We need a four-axis palletizing robot arm with a head that packs jugs into cartons. It's for bottling plants that run their own lines and pay for their own repairs. Their fitters must be able to change cables, motors and anything that takes a knock without unbolting the robot from the floor. Plan on 300 a year.

It has to carry 110 kg, head included, at 2.4 m from the turning axis, and the load must stay level all the way, powered or not. Speeds are 145°/s for the turn, 110 and 120°/s for the two arm axes, and 400°/s at the tool. It should cover 300° round itself, with the bare tool flange going from floor level up to 1.6 m. The base has to fit in 1.15 by 0.8 m, and robot plus head must stay under 1,200 kg. Make the tool flange to ISO 9409-1, six M10 on 125 mm, so other heads fit. Drives and controller sit in our separate cabinet. Supply is 400 V, 3.67 kW on average, plus air at 6 bar. Floors are wet and product gets spilled. If power or air fails, the arm stays put and no jug drops.

The head takes twenty filled 1.5 litre jugs at once, 1.55 kg each, in four rows of five at 60 mm pitch. It stands them on the bottoms of two open cartons, ten in each. A jug's body is 58 by 186 mm; its neck is 26 mm under a 40 mm ring, and the ring sits 171 mm up. The cartons are 350 by 389 mm inside, 396 mm between centres, and 376 mm high with their flaps up. They stand on a track 590 mm above the floor.

---

**Reach and the weight at its end**

The jugs weigh 20 × 1.55 = 31 kg, which leaves 79 kg for the head. I size everything for the full 110 kg at 2.4 m.

I set the shoulder 260 mm ahead of the waist axis and 742.5 mm high. The lower arm is 945 mm, the upper arm 1,025 mm, and the flange hangs 220 mm ahead of the wrist and 251.5 mm below it. The arms never come closer than 25° to a straight line, so their span is 1,923 mm and the reach 1,923 + 260 + 220 = 2,403 mm. The flange rises to 742.5 + 945 + 1,025 × sin 20° − 251.5 = 1,787 mm and can go 452 mm below the floor line.

The main choice is where the upper arm's motor sits. At the elbow it would need no linkage to drive the arm, but motor and reducer weigh 68 kg, and 68 × 9.81 × 0.945 adds 630 N m to the shoulder. I estimate that weight and payload already ask 2,950 N m of axis 2 and 1,990 N m of axis 3, and my drive gives 3,121 N m. So both motors stay at the shoulder, and a 400 mm crank and a drive rod work the upper arm's tail. The 25° limit keeps that parallelogram off its dead centre. At peak torque the rod carries 7,150 / (0.4 × sin 25°) = 42 kN, against 85 kN static for its spherical roller bearings.

A fifth motor could level the tool, but not without power. Two parallelograms with 300 mm short sides do it by geometry. At the worst angle the payload's offset pulls their rods with 110 × 9.81 × 0.22 / (0.3 × sin 20°) = 2.3 kN, before acceleration.

**Four drives**

Torque and speed pin the shoulder ratio from both sides. A 24 N m motor at 85 % efficiency needs at least 145:1 to hold 2,950 N m. With 3,200 rpm at most, 120°/s allows 160:1. I take 153:1, so axis 3 runs its motor at 3,060 rpm. The reducers are rated 3,136 N m. A spring or gas balancer would relieve them, but it is one more wearing part for the operator, so I leave it out for now; the 5 % margin stays open until the weights are known.

Two equal reducers face each other in the frame's cheeks. The left one holds the lower arm, the right one the crank, and a 130 by 180 mm ball bearing between the two lets both reducers share the tilting moment. Nine M16 screws on a 100 mm radius hold each hub by friction: 9 × 130 kN × 0.15 × 0.1 m = 17.5 kN m, against a 7.15 kN m peak.

The waist carries no weight about its axis. The same motor through 124.6:1 gives 2,243 N m rated and 5,141 N m peak, at 3,012 rpm for 145°/s. Its hollow reducer's own bearings carry the robot. The tool axis gets a 4.5 N m motor and 45:1, so 162 N m rated and 396 N m peak. Taken as an even block, the loaded head has 110 × (0.764² + 0.316²) / 12 = 6.3 kg m² and reaches 400°/s in about 0.11 s, with the motor's own rotor left out.

All motors have spring-applied brakes. At the shoulder 40 N m × 153 = 6,120 N m, twice the worst load. Buttons on the rear box free one brake each, but only while the cabinet's key switch feeds them.

**Iron, cored hollow**

At 300 a year, sand casting suits the base, frame, arms, rods and wrist. Welded boxes would need every hub and pad added and then machined anyway. I choose ductile iron for its stiffness and toughness, and core it to save weight: the lower arm's shank is about 179 by 178 mm with a 13 mm wall, and its core takes out some 100 kg over 600 mm. The process asks for draft, rounded edges and raised pads where tools cut. Each fork is bored through both ears in one cut.

The upper arm has a 10 mm wall. The cable slot in its belly cuts it where it works hardest, so the slot ends in a half circle and the belly swells inward to 20 mm there. I estimate 100 MPa at that spot; its fatigue life must be worked out before release.

Pivot pins, journals and the tool flange are turned from 42CrMo4. The elbow and wrist run on tapered rollers, and the levelling rods on sealed double-row ball bearings.

Six polyurethane buffers end the arms' travel, each met 1° past the controller's limit. Axis 3 ends at 118° on its lowered side. At 120° a full-speed crash there would use all of the front rod's clearance, and that rod keeps the load level. The 2° leave it 300 × (sin 22° − sin 20°) = 10 mm, for a little reach close to the base, and the crank's lug is cast to match. The waist ends on a 55 mm mild steel pin. It takes the motor's 5,141 / 0.275 = 19 kN, but bends in a crash and spares the castings.

**Twenty jugs into two cartons**

At 60 mm pitch the 58 mm jugs leave 2 mm between them, and across the carton they leave 6.5 mm a side. Only the rows' ends have room for a finger, so I grip the necks from above. Notched stainless jaws close under the neck rings. Each of four 32 mm cylinders pushes 804 mm² × 0.6 MPa = 480 N, or 48 N a jug. Rubber pads on the caps steady the jugs. The valves spring back to "closed", and a check valve traps the air.

The head's frame is aluminium plate, bar and slotted profile, which suits sawing, laser cutting and drilling. It is two carriers, each on its own pair of beams. One pair running across both cartons would hit the middle flaps, which stand 13 mm above the beams' undersides when the jugs are down. With separate pairs the flaps pass between and stay 17 mm under the adapter plate.

**Cables through a turning waist**

Cables led straight up the hollow waist would take the whole ±165° as twist over a short length. Instead they lie in a 1,160 mm coil in the base, which winds like a clock spring. A steel guide hanging from the frame carries them up and turns with them. Those for the wrist and the head pass on through the shoulder hub and the lower arm, and leave the upper arm by a window past its middle. Air, 24 V and valve signals cross the tool axis in a bought rotary feed-through.

**Building and mending**

The waist goes together first, then base, rear box and waist motor. Lower arm and crank are joined and lowered between the cheeks, and the reducers pushed in from outside. Upper arm, drive rod, wrist, levelling rods, head and harness follow. Later, with the arm propped, each motor comes off with its pinion, a hatch of 184 by 92 mm opens on the coil, and the stop pin drops out through a notch in the base.

**Check against the brief**

- 110 kg: not shown. My estimate is about 95 % of rated torque in the worst pose, too close to trust. It must be reckoned again from the castings' true weights, and a balancer or larger drive added if it fails. The head should weigh about 40 kg, well inside its 79 kg. Acceleration is to be tested.
- Reach: met, 2,403 mm.
- Level load: met by the linkage, powered or not, as its rods match the arms' 945 and 1,025 mm.
- Speeds: the three large motors stay under 3,200 rpm. Their 24 N m is rated at 1,800 rpm, and lifting at 110°/s can ask 2,950 × 1.92 / 0.85 = 6.7 kW of a 4.5 kW motor. Its overload curve must cover that, or a larger motor goes in; then full speed under load is to be tested, as is the tool motor's 3,000 rpm.
- 300° of cover: met, 330°.
- Flange height: met, −452 to 1,787 mm for 0 to 1,600.
- Base: met, 1,007 by 720 mm within 1,150 by 800. The shoulder motors above it span 1,110 mm.
- Mass: met. The budget is 960 kg with the head; my piece-by-piece estimate is nearer 1,060 kg, against 1,200 allowed.
- Tool flange: met, six M10 on 125 mm with an 80 mm register.
- Supply: motors and cylinders are chosen for 400 V and 6 bar. The 3.67 kW average is to be tested.
- Wet floor: to be tested. The arm's bearings and oil rooms are sealed, but the head slides on open plain bushes and the base has a 4 mm slit underneath. The slit needs a seal and the slide rods need wipers.
- Failure of power or air: met for the arm, which the brakes hold, but missed for the jugs. How long the trapped air holds them is to be tested, but it leaks away in the end, so each jaw set needs a spring that keeps it shut without air. The spring's force has to be worked out together with the new cylinder, which must still open against it.
- Twenty jugs into two cartons: missed at full speed. They fit, with 6.5 mm a side at the tightest, but the grip is too weak: with the head turned a quarter, its outer row rides 0.198 + 0.095 m beyond the flange, and 145°/s at 2.69 m throws those jugs outward with 1.8 g, while the pads keep them upright only to 0.7 g. Jaws, pads and cylinders must be sized anew for that and for a sudden stop, which adds weight to the head, and the new grip is to be tested at full acceleration.
- Repairs on the anchors: met for motors and stop pin. Changing the whole harness through the hatch, and the buffers between the cheeks, is to be tested; how a key reaches those buffers' screws has to be settled first.

Two more weak spots stay open. The waist motor limits nonstop work to an estimated 1,550 short cycles an hour, and the buyer has yet to say what the lines need. After a forward crash the tall buffer is scrap, and its lug and the reducer need inspecting. The lug is cast on the lower arm, so I must work out the crash load on both, and enlarge the buffer if it is too high.

The model that follows has neither the jaws' springs nor the stronger grip, and it lacks the slit's seal and the rods' wipers. I hold back its release until all four are in and the sums left open above are done.

design.py (build123d, millimetres) builds the pieces and their assembly, and ends with product, the parts list, where each made piece names the folder of its shop programs. Its other words: bodies: what moves as one, the first standing still; joins: how the copies of a body hold; joints: a tree, each at 0 in the pose drawn; stops: copies that meet at the end of a range; loops: pins that close a linkage; couples: gears, screws, belts and cables; order: each copy with the way it comes from, and how far; show: about six seconds of the product at work; stands: false if it is held, hung or bolted down; mounted: what a wall, door or bench holds; yearly: how many are made in a year; spec: the ratings, loads, sizes and flows of such a product; drives: what moves each axis; tools: tool points with their payload; harnesses: wires and cables with their ends, holds and runs, cut to length; tolerances: datums, sizes and fits that matter, by piece. Part 1 of 5:

FILE: design.py
"""Four-axis palletizing robot, 110 kg at 2.4 m, with a case-packing head. The arm points along +x; all axes stand at zero."""
from functools import cache
from math import acos, atan2, cos, degrees, dist, hypot, pi, radians, sin, tan
from typing import NamedTuple

from build123d import *


UP, DOWN, LEFT, RIGHT, FRONT, BACK = (0, 0, 1), (0, 0, -1), (0, 1, 0), (0, -1, 0), (1, 0, 0), (-1, 0, 0)
PITCH = {3: 0.5, 4: 0.7, 5: 0.8, 6: 1, 8: 1.25, 10: 1.5, 12: 1.75, 16: 2}  # ISO 261 coarse
CAP_HEAD = {3: (5.5, 2.5), 4: (7, 3), 5: (8.5, 4), 6: (10, 5), 8: (13, 6), 10: (16, 8), 12: (18, 10), 16: (24, 14)}  # ISO 4762: head, key
BUTTON_HEAD = {4: (7.6, 2.2, 2.5), 5: (9.5, 2.75, 3), 6: (10.5, 3.3, 4), 8: (14, 4.4, 5)}  # ISO 7380: head, height, key
COUNTERSINK = 22.4  # ISO 10642 M10
BONDED_SEAL = {4: (4.5, 7, 1), 5: (5.7, 9, 1), 16: (16.7, 24, 1.5)}  # sealing washers: bore, outside, thickness
DRAFT = 2  # degrees on castings
PRESS, RING_PRESS, SLIP, PILOT_SLIP = 0.04, 0.04, 0.04, 0.1  # on a diameter: shafts and bearing seats tight, sleeves and large pilots free
LIGHT_PRESS = 0.015  # bearing rings that a shoulder holds each way: k5 to m5 on their pins, N7 in the rods' eyes
LEAN = tan(radians(DRAFT))


class Holes(NamedTuple):
    """Like holes: their mouths, the way out of the metal, and a counterbore (diameter, depth).
    kind: drill (through), blind, countersink, tap (blind), tap through, ream (blind), ream through, seat (H7, with a lead-in), bore or lead-in."""
    at: list
    out: tuple
    d: float
    depth: float
    kind: str = "drill"
    sink: tuple = (0, 0)
    fine: float = 0

    @property
    def pitch(self):
        return self.fine or PITCH[self.d]

    @property
    def pilot(self):
        """Diameter and full depth of the drill that goes first."""
        if self.kind.startswith("tap"):
            return round(self.d - self.pitch, 1), self.depth + 3 * self.pitch * (self.kind == "tap")
        if self.kind.startswith("ream"):
            return self.d - 0.2, self.depth + 2 * (self.kind == "ream")
        return self.d, self.depth


def polar(r, angle, centre=(0, 0)):
    return centre[0] + r * cos(radians(angle)), centre[1] + r * sin(radians(angle))


def circle(d, count, start=0, centre=(0, 0)):
    return [polar(d / 2, start + 360 * k / count, centre) for k in range(count)]


def level(points, z):
    return [(x, y, z) for x, y in points]


def beside(points, y):
    return [(x, y, z) for x, z in points]


def four(x, y, centre=(0, 0)):
    return [(centre[0] + i * x, centre[1] + j * y) for i, j in ((1, 1), (-1, 1), (-1, -1), (1, -1))]


def point(place, *local):
    return list((place * Pos(*local)).position)


def way(place, local):
    return list((place * Pos(*local)).position - place.position)


def both_sides(half):
    """A closed outline from its half above the first axis."""
    return half + [(u, -v, *r) for u, v, *r in reversed(half)]


# ---- Skeleton: places in the side view, (x, z)
LOWER_ARM, UPPER_ARM, CRANK = 945, 1025, 400
REAR_LEVER, FRONT_LEVER = (-265, 140), (230, 193)  # short sides of the two levelling parallelograms
TOOL_X, TOOL_Z = 220, -251.5  # flange face from the wrist pivot
SHOULDER = (260, 742.5)
ELBOW = (SHOULDER[0], SHOULDER[1] + LOWER_ARM)
WRIST = (ELBOW[0] + UPPER_ARM, ELBOW[1])
FLANGE = (WRIST[0] + TOOL_X, WRIST[1] + TOOL_Z)
CRANK_PIN, TAIL_PIN = [(x - CRANK, z) for x, z in (SHOULDER, ELBOW)]
FRAME_PIN, LINK_REAR_PIN = [(x + REAR_LEVER[0], z + REAR_LEVER[1]) for x, z in (SHOULDER, ELBOW)]
LINK_FRONT_PIN, HORN_PIN = [(x + FRONT_LEVER[0], z + FRONT_LEVER[1]) for x, z in (ELBOW, WRIST)]

# ---- Bearings (bore, outside, width, diameter between the rings) and lip seals (shaft, outside, width)
ROD_BEARING, WRIST_BEARING, ELBOW_BEARING, GEAR_BEARING = (35, 72, 27, 53), (40, 68, 19, 57), (60, 95, 23, 79), (140, 175, 18, 157)
DRIVE_BEARING = (35, 72, 28, 53)  # spherical rollers, 85 kN static; the peak torque of axis 3 puts 42 kN on the drive rod at most
HUB_BEARING = (130, 180, 24, 155)  # 67 kN static; between crank and lower arm, so that both reducers share the arm's tilting moment
GEAR_SPRING = (162, 174, 2)  # as fitted; this wave washer preloads both bearings of the centre gear, whose outer rings slide into their seats
WRIST_SEAL, ELBOW_SEAL, WAIST_SEAL = (50, 68, 8), (75, 95, 7), (120, 150, 12)
SLOT_SEAL = (55, 85, 10)  # shuts each elbow bearing toward the cable slot; its lip lifts to let spent grease out
GREASE_ROOM, GREASE_WAY = 4, 3  # fresh grease comes in between each elbow seal and its bearing
SHIM, PIN_END_GAP, SLEEVE_GAP = 1, 1, 1  # a pin ends short of its sleeve's floor, and the wrist sleeve's flange stands clear of its ear
# DIN 988 packs, picked in steps of 0.05 to set each pivot. A fork's rides on the pin. The wrist's lies in the sleeve, which its screw
# clamps solid on the shaft's end: the pack alone sets the preload of the tapered rollers
SHIMS = {"Fork": (35, 45, SHIM), "Wrist": (28, 40, PIN_END_GAP + SLEEVE_GAP)}
CORD, GROOVE_DEPTH, GROOVE_WIDTH = 3, 2.4, 4  # O-rings
HUB_O_RING, DRAIN_O_RING = 230, 18  # bores of the O-rings that lie in faces
DRAIN_D, DRAIN_PLUG = 9, (10, 8)  # oil ways, and their taper plugs M10 x 1
ZERO_PIN_D, ZERO_NOTCH = 8, (4, 3)  # at zero a gauge pin enters both holes of axis 2 or 3, and the notches (width, depth) of axis 1 or 4 are in line
CLAMP_REACH, CLAMP_WIDTH, MAIN_BUNDLE, ARM_BUNDLE, MOTOR_BUNDLE = 50, 20, 30, 16, 16  # harness clamps


# ---- Buffers: polyurethane on a steel plate, each struck on its face and backed by the casting. The screws stand in notches at the edge.
class Buffer(NamedTuple):
    length: float
    width: float
    height: float
    screws: list
    shore: int = 92


BUFFER_HEIGHT, BUFFER_PLATE, BUFFER_NOTCH, SEAT_HEIGHT = 26, 5, 15, 4
HARD_SHORE = 98  # for the buffers that have little stroke before the links meet
WIDE_BUFFER, NARROW_BUFFER = Buffer(80, 72, BUFFER_HEIGHT, four(22, 28)), Buffer(100, 40, BUFFER_HEIGHT, circle(84, 2), HARD_SHORE)
# This one stops the loaded arm that overruns forward at full speed before the rear rod meets the gearbox cover, and is renewed after such a crash
TALL_BUFFER = Buffer(90, 40, 30, circle(74, 2), HARD_SHORE)
RANGE = {1: (-165, 165), 2: (-40, 85), 3: (-20, 118), 4: (-300, 300)}  # at 120, a full-speed crash of axis 3 would use all of the front rod's clearance
SPREAD, OVERRUN = 65, 1  # axes 2 and 3 differ by SPREAD at most; each buffer is met OVERRUN past the controller's limit
STOP_AT = {axis: (RANGE[axis][0] - OVERRUN, RANGE[axis][1] + OVERRUN) for axis in (2, 3)}


class BufferSeat(NamedTuple):
    """A pad that is cast flat against a core: its middle, the way it faces, and the way its buffer's length lies."""
    buffer: Buffer
    at: tuple
    out: tuple
    along: tuple

    @property
    def place(self):
        return Location(Plane(self.at, x_dir=self.along, z_dir=self.out))

    @property
    def taps(self):
        return Holes([tuple(point(self.place, *p)) for p in self.buffer.screws], self.out, 8, 17, "tap")


# ---- Servo motors: flange face at z = 0, shaft toward -z, sockets on the +x side
class Motor(NamedTuple):
    flange: float
    flange_t: float
    body: float
    corner: float
    length: float
    pilot: float
    circle: float
    stator: float
    rotor: float
    sockets: float
    cover: float
    cover_screws: float


MAIN_MOTOR, WRIST_MOTOR = Motor(190, 20, 166, 36, 265, 130, 225, 150, 90, 170, 166, 180), Motor(118, 12, 112, 42, 182, 95, 140, 100, 56, 127, 118, 100)
SHAFT_D, SHAFT_OUT, PILOT_HEIGHT = 36, 36, 8
SOCKET_OUT, SOCKET_APART = 19, 36  # from the body's side and from each other

# ---- Gearing
MODULE, PINION_TEETH, SHOULDER_TEETH, WRIST_TEETH = 1.25, 20, 76, 44
WAIST_MODULE, WAIST_PINION_TEETH, CENTRE_TEETH = 3, 28, 98
SHOULDER_PINS, WRIST_PINS, WAIST_UNIT_RATIO = 40, 20, 35.61
BACKLASH = 0.08  # of the module, off each tooth
PINION_WIDTH, SHANK_D, SHANK_FIT, SHANK_LENGTH, SPUR_WIDTH, SPUR_GAP = 26, 20, 0.02, 40, 14, 4
KEY_W, KEY_LENGTH, KEY_FLOOR, KEY_MIDDLE = 6, 22, 6.5, 26  # DIN 6885 A 6 x 6
LOCK_WASHER, CONTACT_WASHER = (6.5, 10.8, 1.8), (8.2, 18, 1.4)
SHOULDER_CRANKS = [(MODULE * (PINION_TEETH + SHOULDER_TEETH) / 2, a) for a in (0, 120, 240)]
WRIST_CRANKS = [(MODULE * (PINION_TEETH + WRIST_TEETH) / 2, a) for a in (0, 180)]
WAIST_MOTOR_ANGLE = 123
WAIST_MOTOR_AT = polar(WAIST_MODULE * (WAIST_PINION_TEETH + CENTRE_TEETH) / 2, WAIST_MOTOR_ANGLE)

# ---- Base
BASE_RIM, FOOT_TOP, BASE_CEILING, BASE_DECK, BASE_TOP, STOP_TOP, BOX_SEAT = 20, 40, 152, 180, 200, 262, 16
DRUM_R, BASE_WALL, DECK_EDGE = 304, 22, 8  # a round body, with a nose in front and a neck to the rear box
BASE_NOSE, BASE_NECK, BASE_NOTCH = both_sides([(330, 156, 14), (250, 106, 14)]), both_sides([(-100, 218, 20), (-383, 218, 20)]), (160, 132, 22)
NECK_ROOM = both_sides([(-100, 196, 14), (-362, 196, 14)])
FOOT_PLAN = [(220, 100), (312, 112), (380, 154, 14), (380, 360, 12), (174, 360, 14), (112, 264), (120, 200)]
GUSSETS = [((280, 119), 32, 64, 102), ((138, 260), 57, 46, 102), ((-138, 260), 123, 46, 102)]  # root, direction, length at the top and on the foot
GUSSET_T, RIB_W, RIB_H, RIB_FROM, RIB_TO = 22, (20, 30), 12, 185, DRUM_R - 7
RIB_ANGLES = [s * a for a in range(19, 163, 11) for s in (1, -1)]
ANCHORS, PAD_D = four(280, 283), 100  # four M24 anchors
BASE_PAD_D, STOP_BLOCK = 388, (100, 76)
BOX_TABS = [(-352, 185), (-352, -185)]
WAIST_SPIGOT, WAIST_CARRIER_BOLTS = 180, circle(290, 12, 15)
BASE_SEAT = Holes([(0, 0, BASE_TOP)], UP, WAIST_SPIGOT, BASE_TOP - BASE_CEILING, "seat")
BASE_ANCHOR_HOLES = Holes(level(ANCHORS, FOOT_TOP), UP, 28, FOOT_TOP, sink=(50, 2))
BASE_SLEEVE_SEATS = Holes(level(ANCHORS[::2], 0), DOWN, 45, 14, "seat")
BASE_CARRIER_HOLES = Holes(level(WAIST_CARRIER_BOLTS, BASE_CEILING), DOWN, 17.5, BASE_TOP - BASE_CEILING, sink=(28, 3))
BASE_BOX_TAPS = Holes(level(BOX_TABS, BOX_SEAT), DOWN, 10, 20, "tap")
PAN_SCREWS, PAN_T = both_sides([polar(DRUM_R - 32, a) for a in (40, 125)]), 2  # the pan under the harness's loop
BASE_PAN_TAPS = Holes(level(PAN_SCREWS, BOX_SEAT), DOWN, 6, 14, "tap")
# A hatch in the left wall lets a fitter see, grease and re-lay the loop while the robot stays anchored
HATCH, HATCH_COVER, HATCH_Y, HATCH_Z, HATCH_SCREWS = (184, 92, 20), (232, 116, 10), DRUM_R + 3, 92, four(104, 44)
BASE_HATCH_TAPS = Holes([(x, HATCH_Y, HATCH_Z + z) for x, z in HATCH_SCREWS], LEFT, 6, 12, "tap")
WAIST_DRAIN_X, NOTCH_X, DRAIN_Z = 160, 232, 167  # the waist's oil runs down through the carrier, and out at a plug in the front notch
BASE_SUMP = Holes([(WAIST_DRAIN_X, 0, BASE_TOP)], UP, DRAIN_D, BASE_TOP - DRAIN_Z + 5, "blind")
BASE_DRAIN = [Holes([(NOTCH_X + 2, 0, DRAIN_Z)], FRONT, DRAIN_PLUG[0], 12, "tap", fine=1), Holes([(NOTCH_X + 2, 0, DRAIN_Z)], FRONT, 8, NOTCH_X + 2 - WAIST_DRAIN_X, "blind")]
SYNC_X, SYNC_WIDTH, SYNC_SCREWS = -238, 44, both_sides([(-258, 12)])  # the angle with the zero notch of axis 1
BASE_SYNC_TAPS = Holes(level(SYNC_SCREWS, STOP_TOP), UP, 6, 12, "tap")

# ---- Frame, heights from the floor
FRAME_FOOT, NOSE_Z, GEAR_CEILING, TURNTABLE_TOP, PLATFORM_TOP, FRAME_PAD = 297, 345, 390, 412, 420, 425
TURNTABLE_R, GEAR_ROOM_R, WAIST_PILOT, PINION_POCKET, PINION_FLOOR = 235, 184, 380, 104, 352
CHEEK_IN, CHEEK_OUT, CHEEK_FACE, BUTTRESS_OUT = 140, 185, 190, 268
COVER_D, SHOULDER_PILOT, EYE_D = 370, 284, 94
PLATFORM_PLAN = [(25, -215), (85, -224, 40), (390, -187, 8), (390, 270, 12), (105, 270, 20), (25, 200)]
RIGHT_CHEEK = [(42, 400), (382, 400), (422, 615, 200), (486, 890, 42), (300, 932, 200), (-100, 952, 60), (8, 710, 400), (42, 545, 300)]
LEFT_CHEEK = [(42, 400), (382, 400), (422, 615, 200), (486, 890, 42), (290, 936, 120), (60, 925, 140), (42, 770, 300)]
BUTTRESS = [(CHEEK_IN, 380), (BUTTRESS_OUT, 380), (BUTTRESS_OUT, 572, 90), (CHEEK_OUT, 655, 30), (CHEEK_OUT, 1000), (CHEEK_IN, 1000)]  # the left cheek from the front: y, z
BUTTRESS_HEEL = [(20, CHEEK_FACE - 2), (116, CHEEK_FACE - 2, 30), (126, 290), (20, 290)]  # room for the harness behind it
BUTTRESS_POCKET = [(146, 440, 20), (356, 440, 20), (380, 566, 14), (260, 508, 200), (146, 562, 14)]  # cored from outside
CHEEK_WINDOW, CHEEK_RECESS, RECESS_DEPTH, LIFTING_EYE = ((250, 480), 170, 60), (136, 54, 14, (252, 490)), 24, ((435, 855), 40)
CHEEK_PAD, NOSE, NOSE_RECESS = (150, 30, 4, (256, 923)), (180, 110, 16, (288, 0)), ((298, 371), 100, 18)
STOP_PIN_X, STOP_PIN_END, STOP_PIN_TIP, STOP_PIN_CONE = 275, 218, 43, (266, 285)
# Axis 2 ends on two corbels inside the left cheek; axis 3 on a pillar and a block inside the right cheek
CORBEL_Y = 116
FORWARD_SLOPE, FORWARD_LEVER, FORWARD_LUG_FACE = 25, 172, -40  # the forward corbel slopes for a long lever; its buffer's face from the shoulder, along and across the slope
FORWARD_STOP = Pos(SHOULDER[0], CORBEL_Y, SHOULDER[1]) * Rot(0, FORWARD_SLOPE, 0)
FORWARD_SEAT = BufferSeat(TALL_BUFFER, point(FORWARD_STOP, FORWARD_LEVER, 0, FORWARD_LUG_FACE - TALL_BUFFER.height), way(FORWARD_STOP, UP), way(FORWARD_STOP, FRONT))
BACKWARD_SEAT = BufferSeat(NARROW_BUFFER, (122, CORBEL_Y, 584), UP, FRONT)
RAISED_SEAT, LOWERED_SEAT = BufferSeat(WIDE_BUFFER, (88, -86, 526), UP, FRONT), BufferSeat(NARROW_BUFFER, (280, -116, 548), FRONT, UP)
FRAME_SEATS = [FORWARD_SEAT, BACKWARD_SEAT, RAISED_SEAT, LOWERED_SEAT]
CORBEL = [(CHEEK_IN + 12, 0), (CHEEK_IN - 46, 0), (CHEEK_IN - 45, -26, 10), (CHEEK_IN + 12, -56)]  # y, and z from its top
PILLAR, PILLAR_POCKET, CHEEK_BLOCK = (94, 110, 14), (48, 58, 14), (44, 108)
WAIST_CASE_BOLTS, SHOULDER_CASE_BOLTS = circle(412, 16, 11.25), circle(304, 16, 11.25)
BRACKET_FEET = [(132, 22), (204, 22)]
MOTOR_PAD, PAD_CORNER, TUBE_BOSS_D, STOP_BOSS_D, BRACKET_PAD = 190, 26, 226, 68, (140, 64, 10, (158, 28))
GUIDE_PAD, GUIDE_PAD_TOP = (44, 38, 6, (0, -87)), 434  # for the harness guide
PIN_SEAT_DEPTH = 14
GEAR_BEARING_TOP = GEAR_CEILING + GEAR_BEARING[2]
GEAR_SEAT_TOP = GEAR_BEARING_TOP + GEAR_SPRING[2]
FRAME_WAIST_SEAT = Holes([(0, 0, FRAME_FOOT)], DOWN, WAIST_PILOT, 12, "seat")
FRAME_GEAR_SEAT = Holes([(0, 0, GEAR_CEILING)], DOWN, GEAR_BEARING[1], GEAR_SEAT_TOP - GEAR_CEILING, "seat")
FRAME_SEAL_SEAT = Holes([(0, 0, GEAR_SEAT_TOP)], DOWN, WAIST_SEAL[1], WAIST_SEAL[2], "seat")
FRAME_TUBE_BORE = Holes([(0, 0, GEAR_SEAT_TOP + WAIST_SEAL[2])], DOWN, 126, FRAME_PAD - GEAR_SEAT_TOP - WAIST_SEAL[2], "bore")
FRAME_WAIST_TAPS = Holes(level(WAIST_CASE_BOLTS, FRAME_FOOT), DOWN, 12, 24, "tap")
# The mild steel stop pin stands the waist's peak torque (19 kN). In a crash it bends at 6.5 kN m, about 51 kN, and is then renewed.
# Full load, reach and speed bring 4.7 kJ and bend it by 41 degrees; it takes 6.7 kJ before it would ride over the base's stop.
FRAME_STOP_SEAT = Holes([(STOP_PIN_X, 0, NOSE_Z)], DOWN, 55, 60, "seat")
FRAME_STOP_HOLE = Holes([(STOP_PIN_X, 0, PLATFORM_TOP)], UP, 13.5, 16, sink=(20, 2))
FRAME_MOTOR_SEAT = Holes(level([WAIST_MOTOR_AT], FRAME_PAD), UP, MAIN_MOTOR.pilot, PILOT_HEIGHT + 1, "seat")
FRAME_MOTOR_TAPS = Holes(level(circle(MAIN_MOTOR.circle, 4, WAIST_MOTOR_ANGLE + 45, WAIST_MOTOR_AT), FRAME_PAD), UP, 12, 23, "tap")
FRAME_OIL_TAPS = Holes(level([polar(100, 200), polar(100, 250)], FRAME_PAD), UP, 10, FRAME_PAD - GEAR_CEILING, "tap through", sink=(18, 2), fine=1)  # filler and vent
FRAME_BRACKET_TAPS = Holes(level(BRACKET_FEET, FRAME_PAD), UP, 8, 20, "tap")
FRAME_GUIDE_TAPS = Holes(level(circle(22, 2, 0, GUIDE_PAD[3]), GUIDE_PAD_TOP), UP, 8, 15, "tap")
SIDES = ((1, LEFT), (-1, RIGHT))
# The left cheek alone locates the shoulder's axis. The right reducer floats in its seat: its carrier is screwed to the crank, the crank is swung
# to and fro until the case has centred itself on the hub bearing, and only then are the case's screws drawn tight. They hold 168 kN by friction
SHOULDER_FLOAT = 0.6
FRAME_SHOULDER_SEATS = [Holes(beside([SHOULDER], s * CHEEK_FACE), out, SHOULDER_PILOT + SHOULDER_FLOAT * (out == RIGHT), CHEEK_FACE - CHEEK_IN, "seat") for s, out in SIDES]
FRAME_SHOULDER_TAPS = [Holes([(SHOULDER[0] + x, s * CHEEK_FACE, SHOULDER[1] + z) for x, z in SHOULDER_CASE_BOLTS], out, 12, 24, "tap") for s, out in SIDES]
ZERO_PIN = (-200, 22)  # from the shoulder: axis 2 on the left, axis 3 on the right
FRAME_ZERO_HOLES = [Holes([(SHOULDER[0] + ZERO_PIN[0], s * CHEEK_OUT, SHOULDER[1] + ZERO_PIN[1])], out, ZERO_PIN_D, CHEEK_OUT - CHEEK_IN, "ream through") for s, out in SIDES]
FRAME_NOTCH = [(x, 0, FRAME_FOOT) for x in (-TURNTABLE_R - 4, 10 - TURNTABLE_R)]


def pin_seat(place, y, out, thick):
    """The seat of a levelling rod's pin in a lug, and the thread behind it."""
    return [Holes(beside([place], y), out, ROD_BEARING[0], PIN_SEAT_DEPTH, "seat"),
            Holes(beside([place], y - out[1] * PIN_SEAT_DEPTH), out, 12, thick - PIN_SEAT_DEPTH, "tap through")]


def fork_seat(place, half, d):
    """One bore through both ears of a fork, and the lead-in at its far end."""
    return [Holes(beside([place], -half), RIGHT, d, 2 * half, "seat"), Holes(beside([place], half), LEFT, d, 1, "lead-in")]


def grease_way(hub_r, y, angle):
    """A nipple's thread in a drafted hub on the elbow's axis, and the way from it into the bearing's seat."""
    r = hub_r - LEAN * abs(y)
    mouth, out = beside([polar(r, angle)], y), beside([polar(1, angle)], 0)[0]
    return [Holes(mouth, out, 6, 7, "tap"), Holes(mouth, out, GREASE_WAY, r - ELBOW_BEARING[1] / 2 + 1)]


FRAME_PIN_SEAT = pin_seat(FRAME_PIN, -CHEEK_FACE, RIGHT, CHEEK_FACE - CHEEK_IN)

# ---- Waist reducer (size 320, hollow), heights from the floor
WAIST_CARRIER_TOP, WAIST_FLANGE_T, TUBE_D, TUBE_BORE, TUBE_TOP, TUBE_GROOVE = 322, 30, WAIST_SEAL[0], 110, 430, 280
CENTRE_GEAR_Z, CENTRE_GEAR_WIDTH = FRAME_PAD - SHAFT_OUT - PINION_WIDTH + 2, 22

# ---- Shoulder reducers (size 320) and their covers: z = 0 on the cheek's face, z outward
CARRIER_D, CARRIER_FACE, CARRIER_BACK = 244, -54, 38
CARRIER_SPIGOT, SPIGOT_FIT = 100, 0.02  # g6 in H7, of a size that the boring head cuts in one set-up with the hub bearing's seat
CASE_FLANGE_D, CASE_FLANGE_T, COVER_STEP, COVER_TOP, COVER_NECK, COVER_ROOM, COVER_CEILING = 325, 25, 55, 100, 278, 246, 66
CARRIER_BOLTS = [polar(100, a + b) for a in (60, 180, 300) for b in (-16, 0, 16)]
CARRIER_WASHER = (16.5, 26, 3)  # hardened: each screw is drawn to 130 kN, and the nine hold 17 500 N m by friction
HUB_FACE = CHEEK_FACE + CARRIER_FACE
HUB_BOLTS = [(-x, z) for x, z in CARRIER_BOLTS]
COVER_RECESS = Holes([(0, 0, 1)], DOWN, CASE_FLANGE_D + 3, CASE_FLANGE_T - 1, "bore")
COVER_SEAT = Holes([(0, 0, CASE_FLANGE_T)], DOWN, SHOULDER_PILOT, 10, "seat")
COVER_MOTOR_SEAT = Holes([(0, 0, COVER_TOP)], UP, MAIN_MOTOR.pilot, COVER_TOP - COVER_CEILING, "seat")
COVER_HOLES = Holes(level(SHOULDER_CASE_BOLTS, COVER_STEP), UP, 13.5, COVER_STEP - CASE_FLANGE_T, sink=(20, 13))
COVER_MOTOR_TAPS = Holes(level(circle(MAIN_MOTOR.circle, 4, 45), COVER_TOP), UP, 12, 23, "tap")
COVER_CLAMP_AT = polar(166, 22.5)  # a harness clamp goes in the lower of two holes
COVER_CLAMP_TAPS = Holes(level(both_sides([COVER_CLAMP_AT]), COVER_STEP), UP, 8, 16, "tap")
COVER_OIL_TAPS = Holes(level(circle(220, 4, 90)[:3], COVER_TOP), UP, 10, COVER_TOP - COVER_CEILING, "tap through", fine=1)  # filler, level and drain

# ---- Lower arm, from the shoulder. Rows: z, rear x, front x, half width
LOWER_ROWS = [(0, -100, 146, 89), (90, -72, 146, 89), (190, -48, 145, 89), (300, -36, 143, 89), (410, -33, 140, 90), (520, -33, 134, 96),
              (630, -38, 123, 107), (740, -50, 106, 114), (845, -63, 88, 115), (945, -68, 68, 115)]
LOWER_WALL, LOWER_CORNER, HUB_R, HUB_HALF, HUB_SLOT = 13, 16, 151, 92, 42
EAR_R, EAR_IN, EAR_FACE, EAR_STEP = 74, 92, 118, 8  # the rim stands back, to clear the front rod until axis 3 has stopped on its buffer
LOWER_WINDOW = [(4, 432, 30), (92, 432, 30), (90, 560, 300), (74, 662, 28), (-2, 662, 28), (5, 560, 300)]
EAR_FLAT, EAR_FLAT_HALF = [(-44, 848, 4), (68, 848, 4), (50, LOWER_ARM), (-50, LOWER_ARM)], 116.5
CROTCH = [(175, 610, 10), (128, 645, 60), (88, 760, 150), (25, 835, 60), (-40, 822, 40), (-110, 740, 10), (-110, 1060, 20), (175, 1060, 20)]
TAIL_SLOPE = radians(SPREAD + OVERRUN)
FOLDED_SEAT = BufferSeat(WIDE_BUFFER, (-78, 0, 352), BACK, UP)  # for the drive rod's lower eye
STRETCHED_SEAT = BufferSeat(NARROW_BUFFER, (-67, 0, 741), (-sin(TAIL_SLOPE), 0, cos(TAIL_SLOPE)), LEFT)  # for the belly of the upper arm's tail
ARM_SEATS = [FOLDED_SEAT, STRETCHED_SEAT]
STOP_LUG_FACE = BACKWARD_SEAT.at[2] + BUFFER_HEIGHT - SHOULDER[1]
STOP_LUG, STOP_LUG_Y = [(-10, -100), (-30, STOP_LUG_FACE, 10), (-186, STOP_LUG_FACE, 8), (-186, -96, 20), (-110, 10)], (68, 128)  # as it stands on its buffer
FORWARD_LUG_TIP = FORWARD_LEVER + TALL_BUFFER.length / 2 + 3
FORWARD_LUG, FORWARD_LUG_Y = [(96, FORWARD_LUG_FACE, 6), (FORWARD_LUG_TIP, FORWARD_LUG_FACE, 8), (FORWARD_LUG_TIP, -14, 16), (96, 56, 6)], (82, 132)  # likewise, on the corbel's slope
ARM_PADS = [([(-28, 296), (-74, 308, 6), (-74, 396, 6), (-28, 408)], 42), ([(-20, 450), (-52, 475, 10), (-52, 520, 10), (-20, 545)], 24),
            ([(-38, 690), (-74, 716, 6), (-44, 783)], 56)]  # outline, half width
PAD_POCKETS = [([(-10, 308), (-52, 326, 8), (-52, 378, 8), (-10, 396)], 26), ([(-4, 450), (-41, 480, 7), (-41, 515, 7), (-4, 545)], 14)]  # cored behind the two lower pads
JOURNAL_CIRCLE, JOURNAL_FLANGE_D, JOURNAL_FLANGE_T = 98, 122, 14
JOURNAL_BOLTS = circle(JOURNAL_CIRCLE, 6)
LOWER_CLAMPS = [((55, 290), 94), ((35, 700), EAR_FACE)]  # cable clamps inside: place, and y of the boss that takes the screw
HUB_INSIDE, HUB_THROAT = HUB_HALF - 20, 168
LOWER_HUB_SEAT = Holes([(0, HUB_FACE, 0)], LEFT, CARRIER_SPIGOT, HUB_FACE - HUB_INSIDE, "seat")
LOWER_HUB_TAPS = Holes(beside(HUB_BOLTS, HUB_FACE), LEFT, 16, 28, "tap")
LOWER_ELBOW_SEAT = fork_seat((0, LOWER_ARM), EAR_FACE, ELBOW_SEAL[0])
LOWER_JOURNAL_TAPS = [Holes([(x, s * EAR_FACE, LOWER_ARM + z) for x, z in JOURNAL_BOLTS], out, 8, 18, "tap") for s, out in SIDES]
LOWER_CLAMP_HOLES = [Holes(beside([place], y), LEFT, 9, y - CLAMP_REACH) for place, y in LOWER_CLAMPS]
LOWER_BEARING_SEAT = Holes([(0, -HUB_HALF, 0)], RIGHT, HUB_BEARING[1], HUB_BEARING[2] + 1, "seat")  # the outer ring floats
LOWER_ZERO_HOLE = Holes(beside([ZERO_PIN], STOP_LUG_Y[1]), LEFT, ZERO_PIN_D, 16, "ream")
LOWER_EARTH_TAP = Holes([(50, LOWER_CLAMPS[0][1], 385)], LEFT, 8, 20, "tap through")

# ---- Crank, from the shoulder. Rows: x, y from, y to, z from, z to
FORK_IN, FORK_FACE, FORK_PIN_D, DRIVE_EYE_D, DRIVE_EYE_HALF, CRANK_IN, CRANK_R = 23, 44, 45, 116, 20, -96, 135
FORK_LAND, FORK_LAND_D, THRUST_PLAY = 22, 76, 0.3  # inside each ear a land is machined for the thrust ring
CRANK_ROWS = [(-400, -42, 42, -40, 43), (-325, -44, 42, -72, 28), (-270, -100, 34, -88, 22), (-215, -132, -12, -100, 20), (-165, -132, -44, -108, -4), (-105, -132, -84, -112, -44)]
CRANK_WEB = [(-20, 132), (-250, 26, 30), (-250, -86, 20), (-20, -132)]  # it spreads the jog's moment over the whole hub
CRANK_POCKETS = [((150, 74, 24, (-245, -36)), 44), ((78, 58, 22, (-274, -36)), 100)]  # length, width, corner and middle; depth
CRANK_FOOT, CRANK_LUG_FACE = RAISED_SEAT.at[2] + BUFFER_HEIGHT - SHOULDER[1], LOWERED_SEAT.at[0] + BUFFER_HEIGHT - SHOULDER[0]
CRANK_HEEL = [(-216, -150), (-216, CRANK_FOOT, 8), (-126, CRANK_FOOT, 20), (-84, -140)]  # heel and lug as each stands on its buffer
CRANK_LUG = [(CRANK_LUG_FACE, -100), (CRANK_LUG_FACE, -222, 6), (84, -208, 14), (122, -40)]
CRANK_SLOT = [(-475, -80, 10), (-336, -100, 10), (-336, -18, 20), (-255, 24, 10), (-255, 90, 10), (-475, 90, 10)]
CRANK_HUB_SEAT = Holes([(0, -HUB_FACE, 0)], RIGHT, CARRIER_SPIGOT, HUB_FACE - HUB_HALF + HUB_BEARING[2], "seat")
CRANK_HUB_TAPS = Holes(beside(HUB_BOLTS, -HUB_FACE), RIGHT, 16, LOWER_HUB_TAPS.depth, "tap")  # blind: oil stands in the carrier's holes
CRANK_OUT, CRANK_BORE, CRANK_COLLAR = 2 - HUB_FACE, CARRIER_SPIGOT - 8, HUB_BEARING[0] + 14
CRANK_ZERO_HOLE = Holes(beside([ZERO_PIN], CRANK_OUT), RIGHT, ZERO_PIN_D, 16, "ream")
CRANK_PIN_SEAT = fork_seat((-CRANK, 0), FORK_FACE, FORK_PIN_D)
GAUGE_PAD, GAUGE_SCREWS = ((-344, -14), 64, 22, 76), 42  # middle, length, width and slope of the covered pad for the calibration level
CRANK_GAUGE_TAPS = Holes(beside(circle(GAUGE_SCREWS, 2, GAUGE_PAD[3], GAUGE_PAD[0]), -FORK_FACE), RIGHT, 6, 11, "tap")

# ---- Upper arm, from the elbow. Rows: x, belly z, back z, half width
UPPER_ROWS = [(-400, -20, 56, 41), (-345, -8, 65, 42), (-290, 2, 78, 46), (-235, 4, 96, 52), (-180, 4, 122, 58), (-70, 2, 186, 67), (40, 2, 201, 69), (150, 16, 193, 68),
              (270, 29, 179, 66), (420, 21, 157, 63), (570, 7, 133, 59), (720, -11, 107, 56), (870, -31, 80, 53), (950, -41, 65, 51.5), (1025, -51, 51, 50)]
UPPER_WALL, UPPER_BEVEL, ELBOW_HUB_R, ELBOW_HUB_HALF, TIP_R, TIP_HALF, TAIL_R = 10, 22, 70, 88, 57, 60, 62
UPPER_WINDOWS = [((104, 108), 200, 50, -4), ((633, 60), 138, 58, -7), ((880, 25), 134, 50, -8)]  # middle, length, width, slope
UPPER_PADS = [((-168, 44), 96, 28, 63), ((-258, 42), 44, 28, 55), ((92, 156), 60, 20, 72)]  # raised pads: middle, length, width, y
TAIL_SLOT = [(-490, -90, 10), (-296, -90, 10), (-296, 4, 10), (-330, 20, 20), (-330, 100, 10), (-490, 100, 10)]
ELBOW_BLEND, ELBOW_BLEND_HALF = [(-125, 9), (-76, 0, 30), (-58, -34), (58, -34), (78, -4, 40), (190, 26), (0, 12)], 52
# The cable's slot cuts the belly where the arm bends and twists most: it ends in a half circle, and the belly is thicker on the inside round that end
ELBOW_SLOT, ELBOW_SLOT_HALF = [(-100, -100, 10), (180, -100, 10), (180, 74, 20), (-80, 74, 10), (-80, 24, 4), (-54, 24, 4), (-54, -12, 10), (-100, -30, 10)], 36
ELBOW_SLOT_END, BELLY_SWELL = 170, {40: 5, 150: 10, 270: 3}  # the swell: x of a row, and what it adds to the wall
UPPER_CLAMPS = [((253, 102), 70), ((735, 45), 60)]  # middle and y of each pad for cable clamps, with two holes
CLAMP_HOLES_APART = 40
UPPER_ELBOW_SEATS = [Holes([(0, s * ELBOW_HUB_HALF, 0)], out, ELBOW_BEARING[1] - RING_PRESS, ELBOW_SEAL[2] + GREASE_ROOM + ELBOW_BEARING[2], "seat") for s, out in SIDES]
UPPER_SEAL_SEATS = [Holes([(0, s * (ELBOW_HUB_HALF - UPPER_ELBOW_SEATS[0].depth), 0)], out, SLOT_SEAL[1], SLOT_SEAL[2] + 3, "seat") for s, out in SIDES]
UPPER_WRIST_SEATS = [Holes([(UPPER_ARM, s * TIP_HALF, 0)], out, WRIST_BEARING[1] - RING_PRESS, WRIST_SEAL[2] + 1 + WRIST_BEARING[2], "seat") for s, out in SIDES]
UPPER_TAIL_SEAT = fork_seat((-CRANK, 0), FORK_FACE, FORK_PIN_D)
NIPPLE_ANGLE = 250
UPPER_GREASE_TAP = Holes(beside([polar(TIP_R, NIPPLE_ANGLE, (UPPER_ARM, 0))], 0), beside([polar(1, NIPPLE_ANGLE)], 0)[0], 6, 27, "tap through")  # between the wrist's bearings
ELBOW_GREASE_WAYS = [grease_way(ELBOW_HUB_R, s * (ELBOW_HUB_HALF - ELBOW_SEAL[2] - GREASE_ROOM / 2), 315) for s, _ in SIDES]
INNER_PAD, SPARE_PAD, OUTER_PAD, HOSE_PAD = [p for at, y in UPPER_CLAMPS for p in beside(circle(CLAMP_HOLES_APART, 2, -90, at), y)]
UPPER_CLAMP_HOLE = Holes([INNER_PAD], LEFT, 9, INNER_PAD[1] - CLAMP_REACH)
UPPER_CLAMP_TAPS = [Holes([SPARE_PAD, OUTER_PAD, HOSE_PAD], LEFT, 8, 18, "tap through"),
                    Holes([(x, -y, z) for x, y, z in (INNER_PAD, SPARE_PAD, OUTER_PAD, HOSE_PAD)], RIGHT, 8, 18, "tap through")]

# ---- Rods, each from its first eye, and the elbow link
EYE_HALF, EYE_LIP, EYE_GAP, EYE_THROAT = 22, 4, 4, 62
REAR_ROD = [(-40, 15), (-106, 190, 400), (-106, 755, 400), (-40, 930), (30, 925), (-52, 750, 350), (-52, 195, 350), (30, 20)]  # its bow clears the gearbox cover until axis 2 has stopped on its buffer
REAR_ROD_FLUTE = [(-42, 62, 5), (-89, 192, 380), (-89, 753, 380), (-42, 883, 5), (-10, 874, 5), (-69, 751, 360), (-69, 194, 360), (-10, 71, 5)]
FRONT_ROD = both_sides([(10, 36), (130, 23, 300), (UPPER_ARM - 130, 23, 300), (UPPER_ARM - 10, 36)])
FRONT_ROD_FLUTE = both_sides([(62, 17, 5), (132, 9, 300), (UPPER_ARM - 132, 9, 300), (UPPER_ARM - 62, 17, 5)])
DRIVE_ROD = [(v, u, *r) for u, v, *r in both_sides([(20, 50), (80, 28, 80), (LOWER_ARM - 80, 28, 80), (LOWER_ARM - 20, 50)])]
DRIVE_ROD_FLUTE = [(x, z, 6) for x, z in four(10, LOWER_ARM / 2 - 78, (0, LOWER_ARM / 2))]
LINK_HALF, LINK_HUB_D, LINK_BORE, LINK_HUB_IN, LINK_HUB_OUT, LINK_CAP_D, LINK_CAP_T = 20, 120, 86, 36, -56, 100, 8
LINK_Y = -CHEEK_FACE + LINK_HALF
REAR_ROD_Y = -CHEEK_FACE - EYE_GAP - EYE_HALF
FRONT_ROD_Y = LINK_Y + LINK_HALF + EYE_GAP + EYE_HALF
HORN_FACE = FRONT_ROD_Y + EYE_HALF + EYE_GAP
LINK_OUTLINE = [(-268, 170), (-280, 120), (0, -32, 30), (248, 176), (228, 220)]
LINK_WINDOW = [(-232, 138, 12), (-2, 14, 110), (192, 180, 14)]


def eye_seat(place, out, half=EYE_HALF, lip=EYE_LIP):
    """A bearing seat in a rod's eye, open toward out, and the throat behind it."""
    return [Holes(beside([place], out[1] * half), out, ROD_BEARING[1] - LIGHT_PRESS, 2 * half - lip, "seat"), Holes(beside([place], out[1] * (lip - half)), out, EYE_THROAT, lip, "bore")]


DRIVE_LIP = DRIVE_EYE_HALF - DRIVE_BEARING[2] / 2
REAR_ROD_SEATS = [eye_seat(at, RIGHT) for at in ((0, 0), (0, LOWER_ARM))]
FRONT_ROD_SEATS = [eye_seat((0, 0), LEFT), eye_seat((UPPER_ARM, 0), RIGHT)]
DRIVE_ROD_SEATS = [eye_seat(at, RIGHT, DRIVE_EYE_HALF, DRIVE_LIP) for at in ((0, 0), (0, LOWER_ARM))]
LINK_INNER_SEAT = Holes([(0, LINK_HUB_IN, 0)], LEFT, ELBOW_BEARING[1] - RING_PRESS, 35, "seat")
LINK_GREASE_WAY = grease_way(LINK_HUB_D / 2, LINK_HUB_IN - LINK_INNER_SEAT.depth + ELBOW_BEARING[2] + GREASE_ROOM / 2, NIPPLE_ANGLE)  # through both bearings and out at the cap
LINK_CAP_SEAT = Holes([(0, LINK_HUB_OUT, 0)], RIGHT, LINK_CAP_D, LINK_CAP_T, "seat")
LINK_OUTER_SEAT = Holes([(0, LINK_HUB_OUT + LINK_CAP_T, 0)], RIGHT, ELBOW_BEARING[1] - RING_PRESS, 37, "seat")
LINK_REAR_SEAT = pin_seat(REAR_LEVER, -LINK_HALF, RIGHT, 2 * LINK_HALF)
LINK_FRONT_SEAT = pin_seat(FRONT_LEVER, LINK_HALF, LEFT, 2 * LINK_HALF)
LINK_RECESS = Holes(beside([FRONT_LEVER], -LINK_HALF), RIGHT, 40, 8, "bore")
LINK_BEARINGS_Y = (LINK_Y + LINK_HUB_IN - LINK_INNER_SEAT.depth, LINK_Y + LINK_HUB_OUT + LINK_CAP_T + LINK_OUTER_SEAT.depth)  # their shoulders
LOCK_NUT_Y, LOCK_NUT = LINK_BEARINGS_Y[1] - ELBOW_BEARING[2], (60, 80, 13, 2)  # GUK 60: thread, outside, width, pitch

# ---- Wrist, from its pivot
WRIST_IN, WRIST_OUT, WRIST_FACE, WRIST_FOOT, WRIST_CEILING, WRIST_DECK, WRIST_PAD = 64, 88, 90, -165, -145, -124, -120
WRIST_RING_D, WRIST_PILOT, WRIST_ROOM, WRIST_BOSS_D, WRIST_MOTOR_PAD = 210, 160, 152, 84, (152, 124, 44)
HORN_SIDE = [(-121, 16, 56), (11, 66, 54), (72, 16, 40), (148, 26, 50), (196, 250, 36), (278, 236, 36), (246, -10, 300), (256, -84, 80), (290, -128), (270, -160), (126, -160, 20)]
EAR_SIDE = [(-121, 16, 56), (11, 66, 54), (150, -50, 80), (175, -108, 40), (280, -128), (270, -160), (126, -160, 20)]
WRIST_WEB = [(62, -108), (122, -152), (140, -130), (74, -90)]
WRIST_PANEL = [(52, -22, 8), (160, -4, 50), (192, 128, 12), (236, 128, 12), (222, -10, 200), (230, -106, 12), (116, -106, 20)]  # sunk in the horn's side
WRIST_CASE_BOLTS, WRIST_CARRIER_BOLTS = circle(175, 12, 15), circle(56, 6)
WRIST_CARRIER_D, WRIST_CARRIER_TOP, WRIST_CARRIER_FACE, WRIST_CASE_T = 130, -17, -57, 30  # from the housing's foot
TORQUE_POST_AT = polar(112, 140)
WRIST_CLAMP_AT, WRIST_CLAMP_SLOPE = (100, -58), -30
WRIST_SLEEVE_FACE = WRIST_FACE + SLEEVE_GAP
WRIST_EAR_BORE = 55  # wider than the seals' tracks, which pass it untouched
WRIST_SHAFT_SEAT = fork_seat((0, 0), WRIST_FACE, WRIST_EAR_BORE)
WRIST_PIN_SEAT = pin_seat(FRONT_LEVER, HORN_FACE, RIGHT, -HORN_FACE - WRIST_IN)
WRIST_REDUCER_SEAT = Holes([(TOOL_X, 0, WRIST_FOOT)], DOWN, WRIST_PILOT, 10, "seat")
WRIST_MOTOR_SEAT = Holes([(TOOL_X, 0, WRIST_CEILING)], DOWN, WRIST_MOTOR.pilot, WRIST_PAD - WRIST_CEILING, "seat")
MOTOR_LEAD_IN = (1, 30)  # width and angle of the cone that leads the motor's O-ring in from above
WRIST_CASE_TAPS = Holes([(TOOL_X + x, y, WRIST_FOOT) for x, y in WRIST_CASE_BOLTS + [TORQUE_POST_AT]], DOWN, 8, 18, "tap")
WRIST_MOTOR_TAPS = Holes(level(circle(WRIST_MOTOR.circle, 4, 45, (TOOL_X, 0)), WRIST_PAD), UP, 8, 15, "tap")  # blind: the oil room lies under them
WRIST_OIL_TAPS = Holes(level(circle(136, 2, 0, (TOOL_X, 0)), WRIST_CEILING), DOWN, 10, WRIST_PAD - WRIST_CEILING, "tap through", fine=1)
WRIST_CLAMP_TAP = Holes(beside([WRIST_CLAMP_AT], WRIST_FACE), LEFT, 8, 16, "tap")
WRIST_NOTCH = [(TOOL_X + WRIST_RING_D / 2 + x, 0, WRIST_FOOT) for x in (4, -7)]

# ---- Tool flange, ISO 9409-1-125-6-M10, from its face
FLANGE_D, FLANGE_HEIGHT, FLANGE_BORE, FLANGE_RECESS = 160, 52, 80, 8
FLANGE_FLOOR = WRIST_FOOT + WRIST_CARRIER_FACE - TOOL_Z
CARRIER_DOWEL_ANGLE = 30
TOOL_BOLTS, HEAD_DOWELS, CARRIER_DOWEL = circle(125, 6), circle(125, 2, 90), polar(50, CARRIER_DOWEL_ANGLE)  # dowels clock every joint from the carrier to the head
TOOL_DOWEL, DOWEL, DOWEL_OUT = HEAD_DOWELS[0], (10, 20), 9
FLANGE_TAPS = Holes(level(TOOL_BOLTS, 0), DOWN, 10, 18, "tap")
FLANGE_DOWEL_HOLE = Holes(level([TOOL_DOWEL], 0), DOWN, 10, 12, "ream")
FLANGE_HOLES = Holes(level(WRIST_CARRIER_BOLTS, FLANGE_RECESS), DOWN, 11, FLANGE_FLOOR - FLANGE_RECESS, sink=(18, 11))
FLANGE_CARRIER_DOWEL = Holes(level([CARRIER_DOWEL], FLANGE_FLOOR), UP, DOWEL[0], 12, "ream")

FLANGE_DRAIN_Z, FLANGE_GROOVE = 19, (28, FLANGE_D - 2, 2)  # the wrist's oil runs down through the carrier, and out at a plug in the rim; groove: z, diameter, width
FLANGE_SUMP = Holes([(0, 0, FLANGE_FLOOR)], UP, DRAIN_D, FLANGE_FLOOR - FLANGE_DRAIN_Z + 3.5, "blind")
FLANGE_DRAIN = [Holes([(0, -FLANGE_D / 2, FLANGE_DRAIN_Z)], RIGHT, DRAIN_PLUG[0], 12, "tap", fine=1), Holes([(0, -FLANGE_D / 2, FLANGE_DRAIN_Z)], RIGHT, 7, FLANGE_D / 2, "blind")]
FLANGE_NOTCH = [(FLANGE_D / 2 + x, 0, FLANGE_HEIGHT) for x in (4, -7)]

# ---- Packing head, from the flange face
UNION_HEIGHT, UNION_D, UNION_RING_D, UNION_TOP = 36, 150, 192, -3  # rotary feed-through for air and signals
UNION_LUG, DOWEL_SLOT = 12, 3  # the lug that the torque post holds; dowels that only clock stand in slots, so much longer than wide
UNION_INLETS, UNION_OUTLETS = [(-28, 114), (2, 118)], [(-18, 22), (18, 22)]  # air, signals; the outlets stand beside the cartons' middle flaps
# Each carrier hangs on its own two beams. The cartons' middle flaps pass between these, and stay 17 under the adapter plate when the jugs stand on the bottom.
ADAPTER, PROFILE, BEAM_X, BEAM_ENDS, POST_LENGTH = (310, 340, 15), 30, 140, (-166, 122), 130
CARRIER_Y, POST_Y, DECK = 198, 98, (316, 368, 8)
TOP_PLATE_T, TOP_PLATE_BORE, TOP_PLATE_NOTCH = 20, UNION_RING_D + 4, (133, 145)  # stacked on the adapter plate, round the feed-through
HEAD_TOP = TOP_PLATE_T - UNION_HEIGHT
BEAM_TOP = -UNION_HEIGHT - ADAPTER[2]
DECK_TOP = BEAM_TOP - PROFILE - POST_LENGTH
DECK_UNDER = DECK_TOP - DECK[2]
POSTS_Y = [c * CARRIER_Y + p * POST_Y for c in (-1, 1) for p in (-1, 1)]
T_SLOT = [(15, 4), (12.8, 4), (12.8, 8.2), (10.2, 8.2), (6, 4)]  # half of a slot 8 in a 30 x 30 profile
STRAP, STRAP_HOLES = (60, 24, 3), 44  # a round plate over each joint of post and beam: outside, bore, thickness
BEAM_BRACKET, BRACKETS_Y = (36, 70, 25, 5), [y + s * 48 for y in POSTS_Y[1:3] for s in (-1, 1)]  # a length of angle 70 x 25 x 5
CROSS_RAIL, CROSS_RAIL_RISE, DECK_RIB, DECK_RIB_SCREWS = (2 * BEAM_X - PROFILE, 20, 30), 70, (240, 20, 30), 150
POST_FOOT, POST_FOOT_HOLE = (42, 28, 4), 30  # corner bracket: leg, width, wall
THROTTLE, THROTTLE_Y, THROTTLE_OFFSET, THROTTLE_SCREWS = (25, 70, 26), 224, 4, 84  # two flow controls in one body set each cylinder's speed
THROTTLE_FOOT, THROTTLE_KNOBS, THROTTLE_PORTS = (96, 5), circle(36, 2, 90, (10, 0)), [(-PROFILE / 2, y, 8) for y in (-27, -9, 9, 27)]
ROW_Y, JUG_PITCH, JUGS_IN_ROW = 95, 60, 5
JUGS_X = [(k - (JUGS_IN_ROW - 1) / 2) * JUG_PITCH for k in range(JUGS_IN_ROW)]
NECK_D, NECK_RING_D, JUG_CAP, JUG_DROP = 26, 40, (34, 20), 171
# The neck is 13 high under its ring. The jaws close on it up to 6 below the ring, so the jugs may differ by that much in height
JUG_ROWS = [(0, 52, 178), (8, 58, 186), (60, 58, 186), (110, 58, 184), (140, 54, 166), (158, 42, 120)]  # height, thickness, width
JUG_DIMPLE = (80, 20)  # height, diameter
JAW_T, JAW_EDGE, JAW_BACK, JAW_RISE, JAW_TAB, JAW_RIB, JAW_LENGTH, JAW_DROP, BLOCK_Y = 3, 11, 47, 42, 51, 242, 310, 51, 36
JAW_STROKE, JAW_OVERTRAVEL = 13, 2  # the jaws stall on the jugs; only an empty set runs on to its cylinder's end
TOOTH_WIDTH, TOOTH_LENGTH, TOOTH_ANGLE = 13, 28, 120  # a tooth bent under at each end of a jaw turns a leaning flap outward
# A notched rubber pad on each jaw squeezes the caps, 16 above the grip on the necks, and keeps the jugs upright to 0.7 g
PAD_BAR, PAD_BAR_Y, PAD_SCREWS, JAW_PAD, PAD_SQUEEZE = (246, 10, JUG_CAP[1]), 26, 180, (280, 9, 10), 0.3
JAW_TIE_D, JAW_TIE_X, JAW_TIE_RISE = 12, 90, 31  # a tie draws each set's outer jaw at the end that its slide rod doesn't
BLOCK, JAW_BLOCK, SLIDE_DROP, SLIDE_D, SLIDE_LENGTH, BUSH_D, HANGER_Y, BLOCK_SCREWS = (30, 20), (30, 30), 20, 12, 360, 14, 172, 18
# At each end of a jaw a claw reaches down over the last jug's shoulder and keeps the row from swinging out. Its outline: y from the row, z
CLAW = [(25, 3), (21, 5, 3), (21, 22, 3), (51, 22, 3), (54, 5, 4), (80, 3, 6), (79, -38, 3), (65, -14, 3), (53, -29, 3), (41, -11, 3), (27, -27, 3)]
CLAW_T, CLAW_SCREWS = 6, circle(BLOCK_SCREWS - 2, 2, 0, (BLOCK_Y, 14))
# On each outer jaw a comb puts its fingers between the jugs' shoulders, spaces them under the notches and keeps them from turning
COMB_T, COMB_UNDER, COMB_FINGER, COMB_NOTCH, COMB_SCREWS = 8, -8, (18, 24), (22, 20), circle(110, 2, 0, (0, JAW_TIE_RISE))
# Each cylinder closes two jaws with 480 N at 6 bar, 48 N on each jug; at 0.54 g the ten jugs prise them with 340 N
PISTON_D, PISTON_ROD_D, PISTON_OUT, CYLINDER_SIDE, CYLINDER_LENGTH, CYLINDER_BOLTS, CYLINDER_PORTS = 32, 16, 7, 45, 48, four(17, 17), (7.5, 37.5)  # compact cylinder CDQ2B32-15, with magnet
CYLINDER_X, CYLINDER_DROP, PORT_REACH, PORT_RAIL, MOUNT_T, MOUNT_HEIGHT = 25, 28, 42, (14, 9), 12, 52
CYLINDER_BACK = JAW_BACK - ROW_Y + JAW_STROKE + PISTON_OUT + CYLINDER_LENGTH
HOSE_TIES, TIE_HOLES = [(111, 60), (111, -60)], 18
VALVE_BOX, VALVE_BOX_AT, SHEET, TRAY_LIP = (200, 156, 114), (30, 226), 2, 20
VALVE_BOX_SCREWS = [(x, y - VALVE_BOX_AT[1]) for x in (-60, 60) for y in (160, POSTS_Y[-1] - 4)]
VALVE_AT, VALVE_BLOCK, VALVE_BASE, VALVE_SCREWS = (-25, 0), (130, 50, 60), 22, 118
VALVES_X, VALVE_PORTS_APART, VALVE_INLET, GAUGE_PORT = [8, -8, 24, -24], 18, (-42, 0), (42, 0)  # a valve for each cylinder
SWITCH_SOCKET, VALVE_SOCKET = circle(VALVE_PORTS_APART, 2, 90, GAUGE_PORT)
GAUGE_AT, BLANKS_AT = (8, 74), [(y, 24) for y in (-48, -16, 16, 48)]  # (y, z) on the box's front
CARTON, CARTON_WALL, CARTON_FLAP, CARTON_Z = (356, 395, 376), 3, 182, 590  # 11 clear of the claws' screw heads, and 10 of the decks' ends
CONVEYOR, ROLLER_D, ROLLER_PITCH, CONVEYOR_LEG, LEGS_APART = (320, 780, 50), 50, 99, 40, 440  # the packing line's roller track under the cartons

# ---- Rear box and what it holds
BOX_BACK, BOX_KNEE, BOX_FRONT, BOX_HALF, BOX_NECK, BOX_TOP, LID_BACK = -592, -450, -388, 255, 218, 192, -627
FLOOR_T, RIM_T, GASKET_T, LID_T, LID_SPACER = 10, 6, 3, 3, (5.3, 10, 2)  # the floor bears a fitter who steps on the lid; the spacers set the gasket's squeeze
BOX_WALL = both_sides([(BOX_FRONT, BOX_NECK), (BOX_KNEE, BOX_HALF), (BOX_BACK, BOX_HALF)])
LID_PLAN = both_sides([(BOX_FRONT + 4, BOX_NECK + 6, 3), (BOX_KNEE, BOX_HALF + 5, 10), (LID_BACK, BOX_HALF + 5, 5)])
RIM_OPENING = both_sides([(BOX_FRONT - 30, BOX_NECK - 18, 10), (BOX_KNEE - 8, BOX_HALF - 30, 10), (BOX_BACK + 30, BOX_HALF - 30, 10)])
LID_SCREWS = [(x, s * y) for x, y in ((BOX_BACK + 19, 225), (BOX_BACK + 19, 75), (BOX_FRONT - 19, 195), (BOX_FRONT - 19, 75)) for s in (1, -1)]
SOCKET_Z, POWER_Y, BUS_Y, TOOL_Y, AIR_Y, ENTRY_Z, ENTRY_HOLE = 120, 0, 170, 95, -95, 80, 63
BUTTONS_Y, BUTTON_Z, BUTTON_DEPTH = [-130, -160, -190, -220], 150, 22  # brake release
BUTTON_GUARD = (26, 14, 18, 8)  # diameter and height of the collar round each button, and of the well in which it lies
PANEL_PLACES = [(BOX_BACK, y, SOCKET_Z) for y in (BUS_Y, TOOL_Y, AIR_Y)] + [(BOX_BACK, y, BUTTON_Z) for y in BUTTONS_Y]
POWER_CUTOUT, POWER_SCREWS = (112, 35), four(65, 16)  # heavy-duty housing, size 24 B
MODULE_PITCH, POWER_MODULES, POWER_EARTH = 14.7, 6, 50  # at each end the modules' frame has an earth contact, which makes first and breaks last
BOARD, BOARD_CORNER, BOARD_HOLES, STANDOFF, STANDOFF_THREAD = (100, 70, 1.6), 2, four(45, 30), 10, 6
MEASURING_BOARD_AT, BRAKE_BOARD_AT, BATTERY_AT = (-500, 130), (-500, -140), (-510, 215)
EARTH_AT = [(-550, -80), (-545, -215), (-515, -62), (-515, 62), *[(-550, y) for y in (-42, -14, 14, 42)]]  # supply, lid, lower and upper arm, four motors
LID_EARTH_AT = (-470, -190)
BATTERY, BATTERY_SCREWS = (56, 38, 20), 70

# ---- Harness bracket
WAIST_CLAMP_AT, FRAME_CLAMP_AT, FRAME_CLAMP_SLOPE, BRACKET_T = (0, 455), (170, 560), 100, 6  # the frame's clamp leans back, so that the harness arches through the hub and doesn't sag over the slot's front end
BRACKET_UPRIGHT = [(220, FRAME_PAD + 2 * BRACKET_T), (220, 470, 20), (184, 573, 10), (156, 573, 10), (110, 484, 20), (-16, 472, 8), (-16, 444, 8), (116, 444, 4),
                   (116, FRAME_PAD + 2 * BRACKET_T)]

# ---- Harness guide, and the clamp on the base pan
GUIDE_T, GUIDE_WIDTH, GUIDE_Y, GUIDE_CLAMP_Z, GUIDE_TIE_Z = 6, 44, -44, 105, 250
GUIDE_CLAMP_SLOPE = -20  # the guide's clamp points down along the coil, which it pushes open without a kink
LINER_D, LINER_T, LINER_SCREWS = 500, 2, circle(40, 2)  # the sheet on which the harness's coil glides
PAN_CLAMP_ANGLE = 120
PAN_CLAMP_AT = polar(205, PAN_CLAMP_ANGLE)


# ======== Sketches and features that several pieces share
def on(at, out=UP, x=None):
    """The place with its origin at at and its z along out."""
    return Location(Plane(at, x_dir=x or (LEFT if out[0] else FRONT), z_dir=out))


def side(y=0):
    """The side view's plane at y: sketches on it are in (x, z)."""
    return Plane.XZ.offset(-y)


def outline(points, plane=Plane.XY):
    """A closed sketch through corners (u, v) or (u, v, radius)."""
    if sum(a[0] * b[1] - a[1] * b[0] for a, b in zip(points, points[1:] + points[:1])) < 0:
        points = points[::-1]
    corners, stops = [Vector(*p[:2]) for p in points], []
    for before, corner, after, (_, _, *radius) in zip(corners[-1:] + corners, corners, corners[1:] + corners[:1], points):
        if radius and radius[0]:
            a, b, r = (before - corner).normalized(), (after - corner).normalized(), radius[0]
            half = acos(a.dot(b)) / 2
            stops.append([corner + a * (r / tan(half)), corner + (a + b).normalized() * (r / sin(half) - r), corner + b * (r / tan(half))])
        else:
            stops.append([corner])
    with BuildSketch(plane) as sketch:
        with BuildLine():
            for here, there in zip(stops, stops[1:] + stops[:1]):
                if len(here) == 3:
                    ThreePointArc(*here)
                Line(here[-1], there[0])
        make_face()
    return sketch.sketch


def oblong(at, length, width, slope=0, plane=Plane.XY):
    with BuildSketch(plane) as sketch:
        with Locations(at):
            SlotOverall(length, width, rotation=slope)
    return sketch.sketch


def rounded(w, h, r, centre=(0, 0)):
    return [(x, y, r) for x, y in four(w / 2, h / 2, centre)]


def revolved(profile):
    """A body of revolution about z from its half section (r, z)."""
    with BuildPart() as part:
        revolve(outline(profile, Plane.XZ), Axis.Z)
    return part.part
